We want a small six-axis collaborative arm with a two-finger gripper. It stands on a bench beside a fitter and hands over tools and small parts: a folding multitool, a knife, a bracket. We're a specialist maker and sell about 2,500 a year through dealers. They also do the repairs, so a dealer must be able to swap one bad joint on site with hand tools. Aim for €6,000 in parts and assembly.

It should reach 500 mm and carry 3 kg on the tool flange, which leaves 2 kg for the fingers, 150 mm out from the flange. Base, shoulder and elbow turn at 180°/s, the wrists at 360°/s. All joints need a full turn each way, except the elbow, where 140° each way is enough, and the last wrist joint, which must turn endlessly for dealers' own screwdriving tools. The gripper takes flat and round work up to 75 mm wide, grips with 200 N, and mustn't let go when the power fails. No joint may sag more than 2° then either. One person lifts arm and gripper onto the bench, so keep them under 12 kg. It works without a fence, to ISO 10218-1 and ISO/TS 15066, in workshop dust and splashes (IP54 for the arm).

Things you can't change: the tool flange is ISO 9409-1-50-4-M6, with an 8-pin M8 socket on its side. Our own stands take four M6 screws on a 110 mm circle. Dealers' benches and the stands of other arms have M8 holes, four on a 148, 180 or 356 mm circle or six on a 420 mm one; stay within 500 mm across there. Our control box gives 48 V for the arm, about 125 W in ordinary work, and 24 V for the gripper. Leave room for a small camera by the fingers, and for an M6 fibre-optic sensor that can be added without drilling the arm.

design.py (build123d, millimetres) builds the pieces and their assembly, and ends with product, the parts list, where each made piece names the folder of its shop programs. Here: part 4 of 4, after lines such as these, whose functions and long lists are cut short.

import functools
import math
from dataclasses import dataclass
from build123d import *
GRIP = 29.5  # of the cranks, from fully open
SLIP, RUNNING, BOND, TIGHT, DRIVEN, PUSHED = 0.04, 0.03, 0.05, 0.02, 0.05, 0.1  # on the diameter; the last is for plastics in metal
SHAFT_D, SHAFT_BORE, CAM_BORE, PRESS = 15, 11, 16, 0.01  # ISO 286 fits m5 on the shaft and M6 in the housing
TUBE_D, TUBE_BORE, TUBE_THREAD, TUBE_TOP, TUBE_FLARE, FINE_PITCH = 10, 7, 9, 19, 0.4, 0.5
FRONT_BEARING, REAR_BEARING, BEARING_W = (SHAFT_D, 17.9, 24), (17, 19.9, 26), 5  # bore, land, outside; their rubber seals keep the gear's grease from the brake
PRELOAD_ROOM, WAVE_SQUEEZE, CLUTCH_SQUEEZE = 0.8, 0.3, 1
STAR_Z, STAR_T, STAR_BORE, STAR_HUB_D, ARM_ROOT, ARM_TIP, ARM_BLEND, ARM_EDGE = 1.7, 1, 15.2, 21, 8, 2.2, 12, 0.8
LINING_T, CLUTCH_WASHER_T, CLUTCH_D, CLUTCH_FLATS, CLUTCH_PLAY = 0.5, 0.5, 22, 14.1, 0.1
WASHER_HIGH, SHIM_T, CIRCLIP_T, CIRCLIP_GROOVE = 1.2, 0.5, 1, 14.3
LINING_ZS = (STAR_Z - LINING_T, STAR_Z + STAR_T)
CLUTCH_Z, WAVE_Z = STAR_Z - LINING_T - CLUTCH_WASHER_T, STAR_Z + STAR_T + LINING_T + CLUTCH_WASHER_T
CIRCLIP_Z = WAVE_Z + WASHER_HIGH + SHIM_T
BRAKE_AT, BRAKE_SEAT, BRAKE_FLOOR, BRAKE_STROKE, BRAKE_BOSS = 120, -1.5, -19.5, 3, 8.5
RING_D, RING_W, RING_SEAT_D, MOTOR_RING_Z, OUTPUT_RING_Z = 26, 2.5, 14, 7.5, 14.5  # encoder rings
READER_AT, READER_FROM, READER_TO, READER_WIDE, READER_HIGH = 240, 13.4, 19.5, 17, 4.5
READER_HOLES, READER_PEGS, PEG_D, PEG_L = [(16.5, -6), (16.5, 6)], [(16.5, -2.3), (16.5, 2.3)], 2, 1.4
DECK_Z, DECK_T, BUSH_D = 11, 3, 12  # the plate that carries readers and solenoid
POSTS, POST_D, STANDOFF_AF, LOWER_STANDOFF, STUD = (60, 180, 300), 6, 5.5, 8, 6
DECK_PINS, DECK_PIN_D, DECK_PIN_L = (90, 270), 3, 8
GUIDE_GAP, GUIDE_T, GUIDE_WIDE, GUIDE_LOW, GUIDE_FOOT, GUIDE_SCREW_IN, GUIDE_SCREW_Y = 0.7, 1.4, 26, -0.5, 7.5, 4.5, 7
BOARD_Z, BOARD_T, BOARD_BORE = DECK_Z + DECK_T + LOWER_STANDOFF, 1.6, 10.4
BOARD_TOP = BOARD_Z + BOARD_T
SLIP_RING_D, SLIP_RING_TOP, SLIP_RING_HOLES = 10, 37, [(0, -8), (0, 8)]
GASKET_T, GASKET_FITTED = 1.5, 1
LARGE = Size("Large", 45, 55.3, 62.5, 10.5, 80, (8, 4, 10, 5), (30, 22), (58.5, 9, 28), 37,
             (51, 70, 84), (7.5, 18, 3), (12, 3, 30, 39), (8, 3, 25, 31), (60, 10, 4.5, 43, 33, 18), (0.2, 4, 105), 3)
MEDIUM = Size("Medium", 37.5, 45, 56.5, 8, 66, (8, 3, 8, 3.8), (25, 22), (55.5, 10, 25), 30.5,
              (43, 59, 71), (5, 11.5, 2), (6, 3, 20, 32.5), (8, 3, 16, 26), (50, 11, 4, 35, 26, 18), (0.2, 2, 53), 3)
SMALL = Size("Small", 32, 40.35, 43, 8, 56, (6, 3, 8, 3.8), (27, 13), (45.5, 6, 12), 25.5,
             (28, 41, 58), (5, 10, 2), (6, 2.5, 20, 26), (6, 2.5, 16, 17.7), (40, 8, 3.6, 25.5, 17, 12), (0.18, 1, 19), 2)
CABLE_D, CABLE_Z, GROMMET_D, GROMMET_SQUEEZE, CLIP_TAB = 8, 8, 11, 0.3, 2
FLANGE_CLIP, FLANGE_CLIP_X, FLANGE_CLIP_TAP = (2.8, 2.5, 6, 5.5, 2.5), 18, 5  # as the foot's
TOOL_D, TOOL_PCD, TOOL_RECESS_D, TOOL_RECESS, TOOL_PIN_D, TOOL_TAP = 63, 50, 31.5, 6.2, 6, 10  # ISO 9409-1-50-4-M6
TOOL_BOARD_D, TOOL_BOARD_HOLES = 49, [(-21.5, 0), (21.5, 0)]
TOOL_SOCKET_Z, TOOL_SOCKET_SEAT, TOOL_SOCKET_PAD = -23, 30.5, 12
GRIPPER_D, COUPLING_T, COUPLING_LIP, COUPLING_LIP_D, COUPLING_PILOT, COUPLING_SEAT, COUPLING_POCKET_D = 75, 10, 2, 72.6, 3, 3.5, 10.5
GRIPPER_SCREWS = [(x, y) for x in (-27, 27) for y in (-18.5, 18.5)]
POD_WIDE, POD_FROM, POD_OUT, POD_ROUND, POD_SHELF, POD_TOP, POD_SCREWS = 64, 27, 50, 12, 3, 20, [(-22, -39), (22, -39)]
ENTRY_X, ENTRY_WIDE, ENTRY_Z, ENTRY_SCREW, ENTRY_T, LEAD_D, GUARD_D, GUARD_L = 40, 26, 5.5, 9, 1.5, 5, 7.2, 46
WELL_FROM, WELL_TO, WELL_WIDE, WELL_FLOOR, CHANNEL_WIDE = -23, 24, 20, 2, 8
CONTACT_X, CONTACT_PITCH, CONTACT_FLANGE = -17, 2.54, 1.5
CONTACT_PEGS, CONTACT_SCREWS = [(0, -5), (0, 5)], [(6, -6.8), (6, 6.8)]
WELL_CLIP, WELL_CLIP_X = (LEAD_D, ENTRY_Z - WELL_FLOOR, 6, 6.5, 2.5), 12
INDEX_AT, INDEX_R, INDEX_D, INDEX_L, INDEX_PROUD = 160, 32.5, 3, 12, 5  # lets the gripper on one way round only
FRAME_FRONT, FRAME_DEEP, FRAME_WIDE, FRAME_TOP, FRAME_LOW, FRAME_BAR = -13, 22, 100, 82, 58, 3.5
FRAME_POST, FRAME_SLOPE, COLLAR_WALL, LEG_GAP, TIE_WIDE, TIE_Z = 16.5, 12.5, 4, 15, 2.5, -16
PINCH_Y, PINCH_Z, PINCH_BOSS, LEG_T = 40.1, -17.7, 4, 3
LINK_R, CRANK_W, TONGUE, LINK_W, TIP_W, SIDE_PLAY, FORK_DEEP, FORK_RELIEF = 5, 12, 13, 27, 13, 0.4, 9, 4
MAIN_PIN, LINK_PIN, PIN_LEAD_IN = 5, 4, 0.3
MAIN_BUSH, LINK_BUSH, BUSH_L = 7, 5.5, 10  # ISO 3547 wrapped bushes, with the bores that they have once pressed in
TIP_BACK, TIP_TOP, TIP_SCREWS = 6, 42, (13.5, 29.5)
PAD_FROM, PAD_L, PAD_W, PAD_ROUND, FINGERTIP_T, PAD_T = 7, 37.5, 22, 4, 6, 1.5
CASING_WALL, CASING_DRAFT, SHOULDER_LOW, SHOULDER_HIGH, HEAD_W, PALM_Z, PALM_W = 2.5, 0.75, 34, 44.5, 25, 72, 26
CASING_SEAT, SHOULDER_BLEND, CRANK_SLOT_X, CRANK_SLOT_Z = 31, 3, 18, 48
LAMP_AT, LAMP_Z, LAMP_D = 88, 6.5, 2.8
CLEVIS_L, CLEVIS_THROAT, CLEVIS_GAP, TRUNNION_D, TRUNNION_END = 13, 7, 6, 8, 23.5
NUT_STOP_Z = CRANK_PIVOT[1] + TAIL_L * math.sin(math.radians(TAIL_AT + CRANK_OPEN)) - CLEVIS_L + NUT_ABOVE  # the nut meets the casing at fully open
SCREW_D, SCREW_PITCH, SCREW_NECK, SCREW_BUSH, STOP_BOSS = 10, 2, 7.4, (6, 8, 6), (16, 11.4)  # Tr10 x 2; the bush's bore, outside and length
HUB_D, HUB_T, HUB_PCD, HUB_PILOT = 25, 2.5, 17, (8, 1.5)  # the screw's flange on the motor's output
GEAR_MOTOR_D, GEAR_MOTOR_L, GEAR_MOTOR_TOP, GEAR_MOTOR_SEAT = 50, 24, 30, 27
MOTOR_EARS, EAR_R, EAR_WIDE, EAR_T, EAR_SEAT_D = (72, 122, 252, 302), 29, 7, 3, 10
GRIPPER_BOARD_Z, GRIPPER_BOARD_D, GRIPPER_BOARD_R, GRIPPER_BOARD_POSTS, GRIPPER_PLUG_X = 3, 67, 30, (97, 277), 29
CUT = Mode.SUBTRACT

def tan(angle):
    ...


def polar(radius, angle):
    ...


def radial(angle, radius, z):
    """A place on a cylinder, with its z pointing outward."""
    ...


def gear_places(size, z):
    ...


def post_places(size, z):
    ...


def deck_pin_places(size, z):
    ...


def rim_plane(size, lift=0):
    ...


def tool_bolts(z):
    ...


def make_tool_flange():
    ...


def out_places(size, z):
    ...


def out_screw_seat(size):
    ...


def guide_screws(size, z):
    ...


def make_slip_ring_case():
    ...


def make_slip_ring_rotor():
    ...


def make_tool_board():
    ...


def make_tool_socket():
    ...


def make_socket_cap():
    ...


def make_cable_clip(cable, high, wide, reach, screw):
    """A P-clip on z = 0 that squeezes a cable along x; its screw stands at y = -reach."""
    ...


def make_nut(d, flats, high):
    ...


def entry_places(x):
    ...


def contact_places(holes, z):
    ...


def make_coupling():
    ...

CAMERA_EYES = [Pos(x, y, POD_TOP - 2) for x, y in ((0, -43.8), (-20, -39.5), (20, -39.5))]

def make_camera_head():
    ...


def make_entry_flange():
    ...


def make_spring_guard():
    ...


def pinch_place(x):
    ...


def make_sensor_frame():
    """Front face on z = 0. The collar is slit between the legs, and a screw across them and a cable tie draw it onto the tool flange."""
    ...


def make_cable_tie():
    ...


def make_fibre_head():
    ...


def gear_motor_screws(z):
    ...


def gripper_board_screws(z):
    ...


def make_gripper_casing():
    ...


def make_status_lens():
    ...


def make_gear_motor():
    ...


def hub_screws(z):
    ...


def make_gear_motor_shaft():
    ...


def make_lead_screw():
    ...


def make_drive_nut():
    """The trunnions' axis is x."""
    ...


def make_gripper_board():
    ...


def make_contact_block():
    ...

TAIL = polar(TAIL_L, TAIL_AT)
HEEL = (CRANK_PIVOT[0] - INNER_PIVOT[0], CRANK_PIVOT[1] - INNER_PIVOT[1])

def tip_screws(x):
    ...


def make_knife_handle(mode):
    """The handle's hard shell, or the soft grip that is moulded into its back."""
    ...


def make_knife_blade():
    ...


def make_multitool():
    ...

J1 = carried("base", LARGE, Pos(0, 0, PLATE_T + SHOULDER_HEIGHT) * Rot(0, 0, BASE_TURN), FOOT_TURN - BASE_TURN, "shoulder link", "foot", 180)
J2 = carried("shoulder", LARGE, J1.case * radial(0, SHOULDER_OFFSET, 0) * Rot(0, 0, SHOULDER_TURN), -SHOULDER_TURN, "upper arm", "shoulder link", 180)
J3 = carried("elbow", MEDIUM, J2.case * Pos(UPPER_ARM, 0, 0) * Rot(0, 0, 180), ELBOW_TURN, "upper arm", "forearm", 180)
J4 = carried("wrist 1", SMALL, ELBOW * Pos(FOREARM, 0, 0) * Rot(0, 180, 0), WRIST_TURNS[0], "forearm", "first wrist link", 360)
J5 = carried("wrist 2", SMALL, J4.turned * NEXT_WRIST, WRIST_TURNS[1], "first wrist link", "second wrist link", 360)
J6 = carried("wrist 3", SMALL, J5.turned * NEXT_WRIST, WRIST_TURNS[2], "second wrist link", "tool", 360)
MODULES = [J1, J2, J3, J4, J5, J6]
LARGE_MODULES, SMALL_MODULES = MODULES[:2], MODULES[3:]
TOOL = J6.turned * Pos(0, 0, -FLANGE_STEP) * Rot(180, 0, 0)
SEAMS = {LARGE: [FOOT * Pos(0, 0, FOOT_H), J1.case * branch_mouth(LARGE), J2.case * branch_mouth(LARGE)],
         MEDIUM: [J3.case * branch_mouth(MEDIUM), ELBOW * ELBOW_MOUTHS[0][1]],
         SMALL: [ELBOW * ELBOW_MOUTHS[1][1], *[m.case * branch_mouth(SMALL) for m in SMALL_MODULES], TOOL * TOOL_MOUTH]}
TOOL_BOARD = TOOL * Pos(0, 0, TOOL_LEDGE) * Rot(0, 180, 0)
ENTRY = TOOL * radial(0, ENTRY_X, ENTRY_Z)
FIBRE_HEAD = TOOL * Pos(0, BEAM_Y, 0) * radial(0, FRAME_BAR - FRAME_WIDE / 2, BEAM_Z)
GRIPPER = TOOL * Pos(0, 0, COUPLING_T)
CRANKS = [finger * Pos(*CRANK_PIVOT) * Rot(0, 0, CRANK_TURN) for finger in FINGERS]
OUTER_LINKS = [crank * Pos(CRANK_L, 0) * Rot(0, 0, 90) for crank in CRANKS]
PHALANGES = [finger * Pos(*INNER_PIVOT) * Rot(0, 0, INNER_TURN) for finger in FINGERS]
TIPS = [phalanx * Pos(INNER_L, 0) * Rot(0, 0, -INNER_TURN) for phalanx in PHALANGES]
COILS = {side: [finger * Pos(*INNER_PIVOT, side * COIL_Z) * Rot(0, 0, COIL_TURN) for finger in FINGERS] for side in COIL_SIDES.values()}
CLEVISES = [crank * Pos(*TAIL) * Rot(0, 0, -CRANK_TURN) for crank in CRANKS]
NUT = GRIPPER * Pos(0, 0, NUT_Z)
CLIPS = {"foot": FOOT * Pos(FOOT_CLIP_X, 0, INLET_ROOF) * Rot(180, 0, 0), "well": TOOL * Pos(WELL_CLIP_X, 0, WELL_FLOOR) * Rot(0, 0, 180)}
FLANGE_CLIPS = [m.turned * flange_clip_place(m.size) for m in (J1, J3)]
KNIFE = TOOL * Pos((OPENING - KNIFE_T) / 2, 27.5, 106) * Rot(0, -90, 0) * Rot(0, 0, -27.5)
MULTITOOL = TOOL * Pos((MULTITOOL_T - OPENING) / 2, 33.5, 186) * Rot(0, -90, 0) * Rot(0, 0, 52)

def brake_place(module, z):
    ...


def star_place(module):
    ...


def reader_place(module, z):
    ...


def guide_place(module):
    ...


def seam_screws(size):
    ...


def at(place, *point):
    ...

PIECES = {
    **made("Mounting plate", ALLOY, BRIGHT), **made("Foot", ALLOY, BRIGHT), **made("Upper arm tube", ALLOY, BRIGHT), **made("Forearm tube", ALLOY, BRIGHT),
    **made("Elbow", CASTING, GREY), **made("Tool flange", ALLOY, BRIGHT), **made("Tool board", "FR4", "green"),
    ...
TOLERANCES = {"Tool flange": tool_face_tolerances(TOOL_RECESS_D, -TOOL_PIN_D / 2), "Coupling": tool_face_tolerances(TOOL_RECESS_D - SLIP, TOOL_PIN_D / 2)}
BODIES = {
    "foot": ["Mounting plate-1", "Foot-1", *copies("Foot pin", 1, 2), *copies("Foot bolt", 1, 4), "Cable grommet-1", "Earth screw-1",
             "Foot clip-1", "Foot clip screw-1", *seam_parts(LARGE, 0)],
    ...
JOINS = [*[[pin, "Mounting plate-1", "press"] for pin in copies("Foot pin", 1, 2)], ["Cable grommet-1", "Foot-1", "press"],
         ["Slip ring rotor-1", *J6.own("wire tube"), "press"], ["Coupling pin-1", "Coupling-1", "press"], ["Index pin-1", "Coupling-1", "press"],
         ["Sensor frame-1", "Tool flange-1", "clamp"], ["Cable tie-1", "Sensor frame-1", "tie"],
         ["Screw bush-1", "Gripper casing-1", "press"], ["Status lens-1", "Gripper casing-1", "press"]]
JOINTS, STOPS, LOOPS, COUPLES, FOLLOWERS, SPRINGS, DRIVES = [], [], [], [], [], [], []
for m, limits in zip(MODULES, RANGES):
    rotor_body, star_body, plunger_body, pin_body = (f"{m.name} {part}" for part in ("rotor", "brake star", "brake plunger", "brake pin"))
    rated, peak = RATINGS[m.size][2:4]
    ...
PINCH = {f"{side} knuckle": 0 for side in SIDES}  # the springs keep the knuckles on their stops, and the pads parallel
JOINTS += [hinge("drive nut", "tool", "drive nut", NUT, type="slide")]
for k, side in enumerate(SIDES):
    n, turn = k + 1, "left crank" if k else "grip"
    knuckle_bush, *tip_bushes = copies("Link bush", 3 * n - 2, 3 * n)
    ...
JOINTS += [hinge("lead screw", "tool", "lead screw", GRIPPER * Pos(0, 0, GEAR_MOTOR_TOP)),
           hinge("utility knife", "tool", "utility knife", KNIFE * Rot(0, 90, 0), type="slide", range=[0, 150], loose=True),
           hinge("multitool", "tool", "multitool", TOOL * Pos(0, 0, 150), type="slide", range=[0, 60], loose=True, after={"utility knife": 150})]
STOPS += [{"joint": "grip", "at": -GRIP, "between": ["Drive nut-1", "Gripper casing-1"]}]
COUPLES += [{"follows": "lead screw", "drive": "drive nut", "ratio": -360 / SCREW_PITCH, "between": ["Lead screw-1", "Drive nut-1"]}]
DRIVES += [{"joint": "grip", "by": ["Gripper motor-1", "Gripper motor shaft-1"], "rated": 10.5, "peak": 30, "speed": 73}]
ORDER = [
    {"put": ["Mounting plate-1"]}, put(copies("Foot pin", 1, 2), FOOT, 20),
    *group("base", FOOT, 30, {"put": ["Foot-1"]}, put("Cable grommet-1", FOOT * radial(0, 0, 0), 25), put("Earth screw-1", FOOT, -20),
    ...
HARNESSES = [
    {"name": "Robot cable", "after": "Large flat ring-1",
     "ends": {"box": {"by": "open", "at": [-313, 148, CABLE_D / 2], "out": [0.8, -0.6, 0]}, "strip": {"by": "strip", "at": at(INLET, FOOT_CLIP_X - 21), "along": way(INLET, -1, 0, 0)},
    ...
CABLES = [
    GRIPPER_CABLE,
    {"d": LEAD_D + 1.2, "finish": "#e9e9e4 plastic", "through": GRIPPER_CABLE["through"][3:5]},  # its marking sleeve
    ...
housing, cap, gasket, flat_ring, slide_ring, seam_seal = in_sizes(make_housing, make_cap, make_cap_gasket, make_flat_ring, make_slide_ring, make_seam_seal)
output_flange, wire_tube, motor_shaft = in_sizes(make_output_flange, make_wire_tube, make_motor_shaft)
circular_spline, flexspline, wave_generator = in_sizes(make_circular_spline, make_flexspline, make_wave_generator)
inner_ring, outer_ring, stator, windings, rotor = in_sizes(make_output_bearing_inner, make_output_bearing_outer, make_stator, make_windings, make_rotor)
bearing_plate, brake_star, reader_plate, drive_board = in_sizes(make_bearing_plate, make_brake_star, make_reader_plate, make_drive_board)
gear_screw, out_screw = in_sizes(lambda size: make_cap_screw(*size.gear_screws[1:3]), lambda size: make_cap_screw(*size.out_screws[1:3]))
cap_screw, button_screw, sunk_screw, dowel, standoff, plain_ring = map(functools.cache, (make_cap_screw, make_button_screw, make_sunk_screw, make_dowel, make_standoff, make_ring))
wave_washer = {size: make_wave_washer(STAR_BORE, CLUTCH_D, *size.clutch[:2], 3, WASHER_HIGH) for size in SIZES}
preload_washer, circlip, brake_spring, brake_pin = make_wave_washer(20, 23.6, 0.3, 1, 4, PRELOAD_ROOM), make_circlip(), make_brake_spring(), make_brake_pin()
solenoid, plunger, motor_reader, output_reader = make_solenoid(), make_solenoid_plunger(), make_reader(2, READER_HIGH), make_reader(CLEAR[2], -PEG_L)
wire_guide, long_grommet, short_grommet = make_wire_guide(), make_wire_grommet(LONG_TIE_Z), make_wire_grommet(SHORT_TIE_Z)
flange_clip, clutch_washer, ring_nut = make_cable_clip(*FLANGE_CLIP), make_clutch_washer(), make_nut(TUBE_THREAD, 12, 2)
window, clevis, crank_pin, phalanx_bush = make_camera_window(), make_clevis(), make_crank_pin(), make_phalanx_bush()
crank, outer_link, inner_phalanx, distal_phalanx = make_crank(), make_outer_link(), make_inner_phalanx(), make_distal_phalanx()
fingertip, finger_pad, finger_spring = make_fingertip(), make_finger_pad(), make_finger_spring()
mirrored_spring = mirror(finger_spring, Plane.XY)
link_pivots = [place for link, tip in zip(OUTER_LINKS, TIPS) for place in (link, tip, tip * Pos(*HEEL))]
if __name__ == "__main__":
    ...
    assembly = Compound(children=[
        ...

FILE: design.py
        *[m.case * housing[SMALL] for m in SMALL_MODULES],  # Small housing
        *[m.case * cap[LARGE] for m in LARGE_MODULES],  # Large cap
        J3.case * cap[MEDIUM],  # Medium cap-1
        *[m.case * cap[SMALL] for m in SMALL_MODULES],  # Small cap
        *[m.case * rim_plane(LARGE).location * gasket[LARGE] for m in LARGE_MODULES],  # Large cap gasket
        J3.case * rim_plane(MEDIUM).location * gasket[MEDIUM],  # Medium cap gasket-1
        *[m.case * rim_plane(SMALL).location * gasket[SMALL] for m in SMALL_MODULES],  # Small cap gasket
        *[mouth * flat_ring[LARGE] for mouth in SEAMS[LARGE]],  # Large flat ring
        *[place * sunk_screw(*LARGE.seam[1:3]) for place in seam_screws(LARGE)],  # Large seam screw
        *[mouth * flat_ring[MEDIUM] for mouth in SEAMS[MEDIUM]],  # Medium flat ring
        *[place * sunk_screw(*MEDIUM.seam[1:3]) for place in seam_screws(MEDIUM)],  # Medium seam screw
        *[mouth * flat_ring[SMALL] for mouth in SEAMS[SMALL]],  # Small flat ring
        *[place * sunk_screw(*SMALL.seam[1:3]) for place in seam_screws(SMALL)],  # Small seam screw
        *[m.turned * Pos(0, 0, LARGE.seam_z + GASKET_FITTED) * slide_ring[LARGE] for m in LARGE_MODULES],  # Large slide ring
        J3.turned * Pos(0, 0, MEDIUM.seam_z + GASKET_FITTED) * slide_ring[MEDIUM],  # Medium slide ring-1
        *[m.turned * Pos(0, 0, SMALL.seam_z + GASKET_FITTED) * slide_ring[SMALL] for m in SMALL_MODULES],  # Small slide ring
        *[m.turned * Pos(0, 0, LARGE.seam_z) * seam_seal[LARGE] for m in LARGE_MODULES],  # Large seam seal
        J3.turned * Pos(0, 0, MEDIUM.seam_z) * seam_seal[MEDIUM],  # Medium seam seal-1
        *[m.turned * Pos(0, 0, SMALL.seam_z) * seam_seal[SMALL] for m in SMALL_MODULES],  # Small seam seal
        *[m.turned * output_flange[LARGE] for m in LARGE_MODULES],  # Large output flange
        J3.turned * output_flange[MEDIUM],  # Medium output flange-1
        *[m.turned * output_flange[SMALL] for m in SMALL_MODULES],  # Small output flange
        *[m.turned * wire_tube[LARGE] for m in LARGE_MODULES],  # Large wire tube
        J3.turned * wire_tube[MEDIUM],  # Medium wire tube-1
        *[m.turned * wire_tube[SMALL] for m in SMALL_MODULES],  # Small wire tube
        *[m.turned * place * Rot(180, 0, 0) * out_screw[LARGE] for m in LARGE_MODULES for place in out_places(LARGE, out_screw_seat(LARGE))],  # Large output screw
        *[J3.turned * place * Rot(180, 0, 0) * out_screw[MEDIUM] for place in out_places(MEDIUM, out_screw_seat(MEDIUM))],  # Medium output screw
        *[m.turned * place * Rot(180, 0, 0) * out_screw[SMALL] for m in SMALL_MODULES for place in out_places(SMALL, out_screw_seat(SMALL))],  # Small output screw
        *[m.turned * circular_spline[LARGE] for m in LARGE_MODULES],  # Large circular spline
        J3.turned * circular_spline[MEDIUM],  # Medium circular spline-1
        *[m.turned * circular_spline[SMALL] for m in SMALL_MODULES],  # Small circular spline
        *[m.turned * inner_ring[LARGE] for m in LARGE_MODULES],  # Large output bearing inner ring
        J3.turned * inner_ring[MEDIUM],  # Medium output bearing inner ring-1
        *[m.turned * inner_ring[SMALL] for m in SMALL_MODULES],  # Small output bearing inner ring
        *[m.case * outer_ring[LARGE] for m in LARGE_MODULES],  # Large output bearing outer ring
        J3.case * outer_ring[MEDIUM],  # Medium output bearing outer ring-1
        *[m.case * outer_ring[SMALL] for m in SMALL_MODULES],  # Small output bearing outer ring
        *[m.case * flexspline[LARGE] for m in LARGE_MODULES],  # Large flexspline
        J3.case * flexspline[MEDIUM],  # Medium flexspline-1
        *[m.case * flexspline[SMALL] for m in SMALL_MODULES],  # Small flexspline
        *[m.case * Pos(0, 0, LARGE.plate_z) * bearing_plate[LARGE] for m in LARGE_MODULES],  # Large bearing plate
        J3.case * Pos(0, 0, MEDIUM.plate_z) * bearing_plate[MEDIUM],  # Medium bearing plate-1
        *[m.case * Pos(0, 0, SMALL.plate_z) * bearing_plate[SMALL] for m in SMALL_MODULES],  # Small bearing plate
        *[m.case * wave_generator[LARGE] for m in LARGE_MODULES],  # Large wave generator
        J3.case * wave_generator[MEDIUM],  # Medium wave generator-1
        *[m.case * wave_generator[SMALL] for m in SMALL_MODULES],  # Small wave generator
        *[m.case * place * Rot(180, 0, 0) * gear_screw[LARGE] for m in LARGE_MODULES for place in gear_places(LARGE, LARGE.bearing_z)],  # Large gear screw
        *[J3.case * place * Rot(180, 0, 0) * gear_screw[MEDIUM] for place in gear_places(MEDIUM, MEDIUM.bearing_z)],  # Medium gear screw
        *[m.case * place * Rot(180, 0, 0) * gear_screw[SMALL] for m in SMALL_MODULES for place in gear_places(SMALL, SMALL.bearing_z)],  # Small gear screw
        *[m.case * stator[LARGE] for m in LARGE_MODULES],  # Large stator
        J3.case * stator[MEDIUM],  # Medium stator-1
        *[m.case * stator[SMALL] for m in SMALL_MODULES],  # Small stator
        *[m.case * windings[LARGE] for m in LARGE_MODULES],  # Large windings
        J3.case * windings[MEDIUM],  # Medium windings-1
        *[m.case * windings[SMALL] for m in SMALL_MODULES],  # Small windings
        *[m.case * rotor[LARGE] for m in LARGE_MODULES],  # Large rotor
        J3.case * rotor[MEDIUM],  # Medium rotor-1
        *[m.case * rotor[SMALL] for m in SMALL_MODULES],  # Small rotor
        *[m.case * motor_shaft[LARGE] for m in LARGE_MODULES],  # Large motor shaft
        J3.case * motor_shaft[MEDIUM],  # Medium motor shaft-1
        *[m.case * motor_shaft[SMALL] for m in SMALL_MODULES],  # Small motor shaft
        *[star_place(m) * brake_star[LARGE] for m in LARGE_MODULES],  # Large brake star
        star_place(J3) * brake_star[MEDIUM],  # Medium brake star-1
        *[star_place(m) * brake_star[SMALL] for m in SMALL_MODULES],  # Small brake star
        *[m.case * Pos(0, 0, DECK_Z) * reader_plate[LARGE] for m in LARGE_MODULES],  # Large reader plate
        J3.case * Pos(0, 0, DECK_Z) * reader_plate[MEDIUM],  # Medium reader plate-1
        *[m.case * Pos(0, 0, DECK_Z) * reader_plate[SMALL] for m in SMALL_MODULES],  # Small reader plate
        *[m.case * Pos(0, 0, BOARD_Z) * drive_board[LARGE] for m in LARGE_MODULES],  # Large drive board
        J3.case * Pos(0, 0, BOARD_Z) * drive_board[MEDIUM],  # Medium drive board-1
        *[m.case * Pos(0, 0, BOARD_Z) * drive_board[SMALL] for m in SMALL_MODULES],  # Small drive board
        *[m.turned * Pos(0, 0, m.size.gear_z - BEARING_W) * plain_ring(*FRONT_BEARING[:2], BEARING_W) for m in MODULES],  # Front bearing inner ring
        *[m.turned * Pos(0, 0, m.size.gear_z - BEARING_W) * plain_ring(FRONT_BEARING[1] + 0.1, FRONT_BEARING[2], BEARING_W) for m in MODULES],  # Front bearing outer ring
        *[m.case * Pos(0, 0, m.size.web_z) * plain_ring(*REAR_BEARING[:2], BEARING_W) for m in MODULES],  # Rear bearing inner ring
        *[m.case * Pos(0, 0, m.size.web_z) * plain_ring(REAR_BEARING[1] + 0.1, REAR_BEARING[2], BEARING_W) for m in MODULES],  # Rear bearing outer ring
        *[m.turned * Pos(0, 0, m.size.gear_z - BEARING_W - PRELOAD_ROOM) * preload_washer for m in MODULES],  # Preload washer
        *[m.case * Pos(0, 0, WAVE_Z) * wave_washer[LARGE] for m in LARGE_MODULES],  # Large wave washer
        J3.case * Pos(0, 0, WAVE_Z) * wave_washer[MEDIUM],  # Medium wave washer-1
        *[m.case * Pos(0, 0, WAVE_Z) * wave_washer[SMALL] for m in SMALL_MODULES],  # Small wave washer
        *[m.case * Pos(0, 0, z) * clutch_washer for m in MODULES for z in (CLUTCH_Z, WAVE_Z - CLUTCH_WASHER_T)],  # Clutch washer
        *[m.case * Pos(0, 0, z) * plain_ring(STAR_BORE, STAR_HUB_D, LINING_T) for m in MODULES for z in LINING_ZS],  # Brake lining
        *[m.case * Pos(0, 0, CIRCLIP_Z - SHIM_T) * plain_ring(SHAFT_D + 0.1, 21, SHIM_T) for m in MODULES],  # Shim
        *[m.case * Pos(0, 0, CIRCLIP_Z) * circlip for m in MODULES],  # Circlip
        *[brake_place(m, BRAKE_FLOOR) * brake_spring for m in MODULES],  # Brake spring
        *[brake_place(m, BRAKE_SEAT) * brake_pin for m in MODULES],  # Brake pin
        *[brake_place(m, DECK_Z + DECK_T) * solenoid for m in MODULES],  # Brake solenoid
        *[brake_place(m, DECK_Z + DECK_T) * plunger for m in MODULES],  # Solenoid plunger
        *[m.case * Pos(0, 0, MOTOR_RING_Z) * plain_ring(RING_SEAT_D, RING_D, RING_W) for m in MODULES],  # Motor encoder ring
        *[m.turned * Pos(0, 0, OUTPUT_RING_Z) * plain_ring(TUBE_THREAD, RING_D, RING_W) for m in MODULES],  # Output encoder ring
        *[m.turned * Pos(0, 0, OUTPUT_RING_Z + RING_W) * ring_nut for m in MODULES],  # Ring nut
        *[m.case * place * dowel(DECK_PIN_D, DECK_PIN_L) for m in MODULES for place in deck_pin_places(m.size, DECK_Z + DECK_T - DECK_PIN_L)],  # Plate pin
        *[guide_place(m) * wire_guide for m in MODULES],  # Wire guide
        *[m.case * place * button_screw(2.5, 4) for m in MODULES for place in guide_screws(m.size, DECK_Z + DECK_T + GUIDE_T)],  # Guide screw
        *[m.case * Pos(0, 0, BOARD_TOP) * long_grommet for m in (J1, J2)],  # Long wire grommet
        *[m.case * Pos(0, 0, BOARD_TOP) * short_grommet for m in (J3, J4, J5)],  # Short wire grommet
        *[place * flange_clip for place in FLANGE_CLIPS],  # Flange clip
        *[place * Pos(0, -FLANGE_CLIP[3], CLIP_TAB) * button_screw(2.5, 6) for place in FLANGE_CLIPS],  # Flange clip screw
        *[reader_place(m, DECK_Z - READER_HIGH) * motor_reader for m in MODULES],  # Motor encoder reader
        *[reader_place(m, DECK_Z + DECK_T) * output_reader for m in MODULES],  # Output encoder reader
        *[reader_place(m, DECK_Z + DECK_T + READER_HIGH) * Pos(*hole) * cap_screw(2, 12) for m in MODULES for hole in READER_HOLES],  # Reader screw
        *[m.case * Pos(0, 0, DECK_Z) * plain_ring(TUBE_D + SLIP, BUSH_D + SLIP, DECK_T) for m in MODULES],  # Tube bush
        *[m.case * place * standoff(LOWER_STANDOFF) for m in MODULES for place in post_places(m.size, DECK_Z + DECK_T)],  # Board standoff
        *[m.case * place * standoff(LARGE.cap[2]) for m in LARGE_MODULES for place in post_places(LARGE, BOARD_TOP)],  # Long cap standoff
        *[J3.case * place * standoff(MEDIUM.cap[2]) for place in post_places(MEDIUM, BOARD_TOP)],  # Medium cap standoff
        *[m.case * place * standoff(SMALL.cap[2]) for m in SMALL_MODULES for place in post_places(SMALL, BOARD_TOP)],  # Short cap standoff
        *[m.case * place * button_screw(3, 6) for m in MODULES for place in post_places(m.size, m.size.cap_seat)],  # Cap screw
        J6.case * make_slip_ring_case(),  # Slip ring case-1
        J6.turned * make_slip_ring_rotor(),  # Slip ring rotor-1
        *[J6.case * Pos(x, y, BOARD_TOP) * cap_screw(2, 4) for x, y in SLIP_RING_HOLES],  # Slip ring screw
        TOOL * make_tool_flange(),  # Tool flange-1
        TOOL_BOARD * make_tool_board(),  # Tool board-1
        *[TOOL_BOARD * Pos(x, y, BOARD_T) * button_screw(2.5, 6) for x, y in TOOL_BOARD_HOLES],  # Tool board screw
        TOOL * radial(90, TOOL_SOCKET_SEAT, TOOL_SOCKET_Z) * make_tool_socket(),  # Tool socket-1
        TOOL * radial(90, TOOL_SOCKET_SEAT + 3.5, TOOL_SOCKET_Z) * make_socket_cap(),  # Socket cap-1
        TOOL * Pos(0, 0, FRAME_FRONT) * make_sensor_frame(),  # Sensor frame-1
        TOOL * Pos(0, 0, FRAME_FRONT) * pinch_place(-LEG_GAP / 2 - LEG_T) * Rot(180, 0, 0) * cap_screw(2.5, 25),  # Frame screw-1
        TOOL * Pos(0, 0, FRAME_FRONT) * pinch_place(LEG_GAP / 2 + LEG_T) * make_nut(2.5, 5, 2),  # Frame nut-1
        TOOL * Pos(0, 0, FRAME_FRONT + TIE_Z) * Rot(0, 0, -40) * make_cable_tie(),  # Cable tie-1
        FIBRE_HEAD * make_fibre_head(),  # Fibre head-1
        FIBRE_HEAD * Pos(0, 0, -FRAME_BAR - 4) * make_nut(6, 10, 4),  # Fibre nut-1
        TOOL * make_coupling(),  # Coupling-1
        TOOL * Pos(0, TOOL_PCD / 2, -TOOL_PIN_D) * dowel(TOOL_PIN_D, 14),  # Coupling pin-1
        *[TOOL * place * cap_screw(6, 12) for place in tool_bolts(COUPLING_SEAT)],  # Coupling screw
        TOOL * Pos(CONTACT_X, 0, WELL_FLOOR) * make_contact_block(),  # Contact block-1
        *[TOOL * place * cap_screw(2, 6) for place in contact_places(CONTACT_SCREWS, WELL_FLOOR + CONTACT_FLANGE)],  # Contact screw
        GRIPPER * Pos(*polar(INDEX_R, INDEX_AT), INDEX_PROUD - INDEX_L) * dowel(INDEX_D, INDEX_L),  # Index pin-1
        CLIPS["well"] * make_cable_clip(*WELL_CLIP),  # Well clip-1
        CLIPS["well"] * Pos(0, -WELL_CLIP[3], CLIP_TAB) * button_screw(2.5, 6),  # Well clip screw-1
        TOOL * make_camera_head(),  # Camera head-1
        TOOL * CAMERA_EYES[0] * window,  # Camera lens-1
        *[TOOL * place * window for place in CAMERA_EYES[1:]],  # Camera diffuser
        *[TOOL * Pos(x, y) * Rot(180, 0, 0) * button_screw(3, 8) for x, y in POD_SCREWS],  # Camera screw
        ENTRY * make_entry_flange(),  # Cable entry flange-1
        ENTRY * Pos(0, 0, ENTRY_T) * plain_ring(LEAD_D, 10.5, 2.5),  # Cable entry collar-1
        ENTRY * Pos(0, 0, ENTRY_T + 2.5) * make_spring_guard(),  # Cable guard-1
        *[TOOL * place * button_screw(2.5, 6) for place in entry_places(ENTRY_X + ENTRY_T)],  # Cable entry screw
        GRIPPER * make_gripper_casing(),  # Gripper casing-1
        *[GRIPPER * Pos(x, y, CASING_SEAT) * cap_screw(5, 40) for x, y in GRIPPER_SCREWS],  # Gripper screw
        GRIPPER * Pos(0, 0, GRIPPER_BOARD_Z) * make_gripper_board(),  # Gripper board-1
        *[GRIPPER * place * button_screw(2.5, 6) for place in gripper_board_screws(GRIPPER_BOARD_Z)],  # Gripper board screw
        GRIPPER * radial(LAMP_AT, GRIPPER_D / 2 - (LAMP_Z - 1.2) * tan(CASING_DRAFT), LAMP_Z) * make_status_lens(),  # Status lens-1
        GRIPPER * make_gear_motor(),  # Gripper motor-1
        GRIPPER * make_gear_motor_shaft(),  # Gripper motor shaft-1
        *[GRIPPER * place * cap_screw(3, 8) for place in gear_motor_screws(GEAR_MOTOR_SEAT - EAR_T)],  # Gripper motor screw
        GRIPPER * make_lead_screw(),  # Lead screw-1
        *[GRIPPER * place * sunk_screw(3, 8) for place in hub_screws(GEAR_MOTOR_TOP + HUB_T)],  # Hub screw
        GRIPPER * Pos(0, 0, NUT_STOP_Z + 0.5) * plain_ring(SCREW_BUSH[0], SCREW_BUSH[1] + SLIP, SCREW_BUSH[2]),  # Screw bush-1
        NUT * make_drive_nut(),  # Drive nut-1
        *[place * clevis for place in CLEVISES],  # Clevis
        *[place * Rot(side, 0, 0) * Pos(0, 0, CLEVIS_GAP / 2) * plain_ring(LINK_PIN + RUNNING, LINK_BUSH + SLIP, 3) for place in CLEVISES for side in (0, 180)],  # Clevis bush
        *[place * crank for place in CRANKS],  # Crank
        *[place * outer_link for place in OUTER_LINKS],  # Outer link
        *[place * inner_phalanx for place in PHALANGES],  # Inner phalanx
        *[place * distal_phalanx for place in TIPS],  # Distal phalanx
        *[place * Rot(0, -90, 0) * fingertip for place in TIPS],  # Fingertip
        *[place * Rot(0, -90, 0) * Pos(0, 0, FINGERTIP_T) * finger_pad for place in TIPS],  # Finger pad
        *[tip * place * sunk_screw(3, 10) for tip in TIPS for place in tip_screws(TIP_BACK)],  # Fingertip screw
        *[place * finger_spring for place in COILS[1]],  # Finger spring
        *[place * mirrored_spring for place in COILS[-1]],  # Mirrored finger spring
        *[place * Pos(*TAIL, -CRANK_W / 2) * dowel(LINK_PIN, CRANK_W) for place in CRANKS],  # Tail pin
        *[place * crank_pin for place in CRANKS],  # Crank pin
        *[place * Pos(0, 0, -BUSH_L / 2) * plain_ring(MAIN_PIN + RUNNING, MAIN_BUSH + SLIP, BUSH_L) for place in CRANKS],  # Crank bush
        *[place * Pos(0, 0, -BUSH_L / 2) * plain_ring(LINK_PIN + RUNNING, LINK_BUSH + SLIP, BUSH_L) for place in link_pivots],  # Link bush
        *[place * Pos(0, 0, -20) * dowel(MAIN_PIN, 40) for place in PHALANGES],  # Phalanx pin
        *[place * Rot(side, 0, 0) * phalanx_bush for place in PHALANGES for side in (0, 180)],  # Phalanx bush
        *[place * Pos(0, 0, -14) * dowel(LINK_PIN, 28) for place in OUTER_LINKS],  # Knuckle pin
        *[place * Pos(*HEEL, -14) * dowel(LINK_PIN, 28) for place in TIPS],  # Heel pin
        *[place * Pos(0, 0, -14) * dowel(LINK_PIN, 28) for place in TIPS],  # Tip pin
        MULTITOOL * make_multitool(),  # Multitool-1
        KNIFE * make_knife_handle(CUT),  # Utility knife handle-1
        KNIFE * make_knife_handle(Mode.INTERSECT),  # Utility knife grip-1
        KNIFE * make_knife_blade(),  # Utility knife blade-1
    ])

    product = {
        "name": "Six-axis collaborative arm, 3 kg, with two-finger adaptive gripper",
        "yearly": 2500,
        "pieces": PIECES, "bodies": BODIES, "joins": JOINS, "joints": JOINTS, "stops": STOPS, "loops": LOOPS, "couples": COUPLES,
        "followers": FOLLOWERS, "springs": SPRINGS, "drives": DRIVES, "order": ORDER, "harnesses": HARNESSES, "cables": CABLES, "tolerances": TOLERANCES,
        "tools": [{"on": "Gripper casing-1", "at": at(TOOL, 0, 0, 150), "payload_kg": 2}],  # in the fingers; with 1.06 kg of gripper and camera the flange carries 3.06 kg
        "stands": False, "mounted": ["Mounting plate-1"],
        "show": [{"move": {"base": 50, "shoulder": -35, "elbow": -10, "wrist 1": -20, "wrist 2": -10, "wrist 3": 90}, "seconds": 1.5},
                 {"move": {"grip": -GRIP, **PINCH}, "seconds": 0.6},
                 {"move": {"grip": 0, **PINCH}, "seconds": 0.6},
                 {"move": {"base": -60, "shoulder": -15, "elbow": 30, "wrist 1": 25, "wrist 2": 50, "wrist 3": -120}, "seconds": 2},
                 {"move": {m.name: 0 for m in MODULES}, "seconds": 1.5}],
        # Grams: the arm's 11,000 less 1,200 of cable to the control box, gripper and camera 1,060, plate 4,070, frame and hand tools 330.
        "spec": {"grams": 15260, "volts": 48, "watts": 125, "mates": [["Tool flange-1", "PCD 50"], ["Foot-1", "PCD 110"]]},
    }
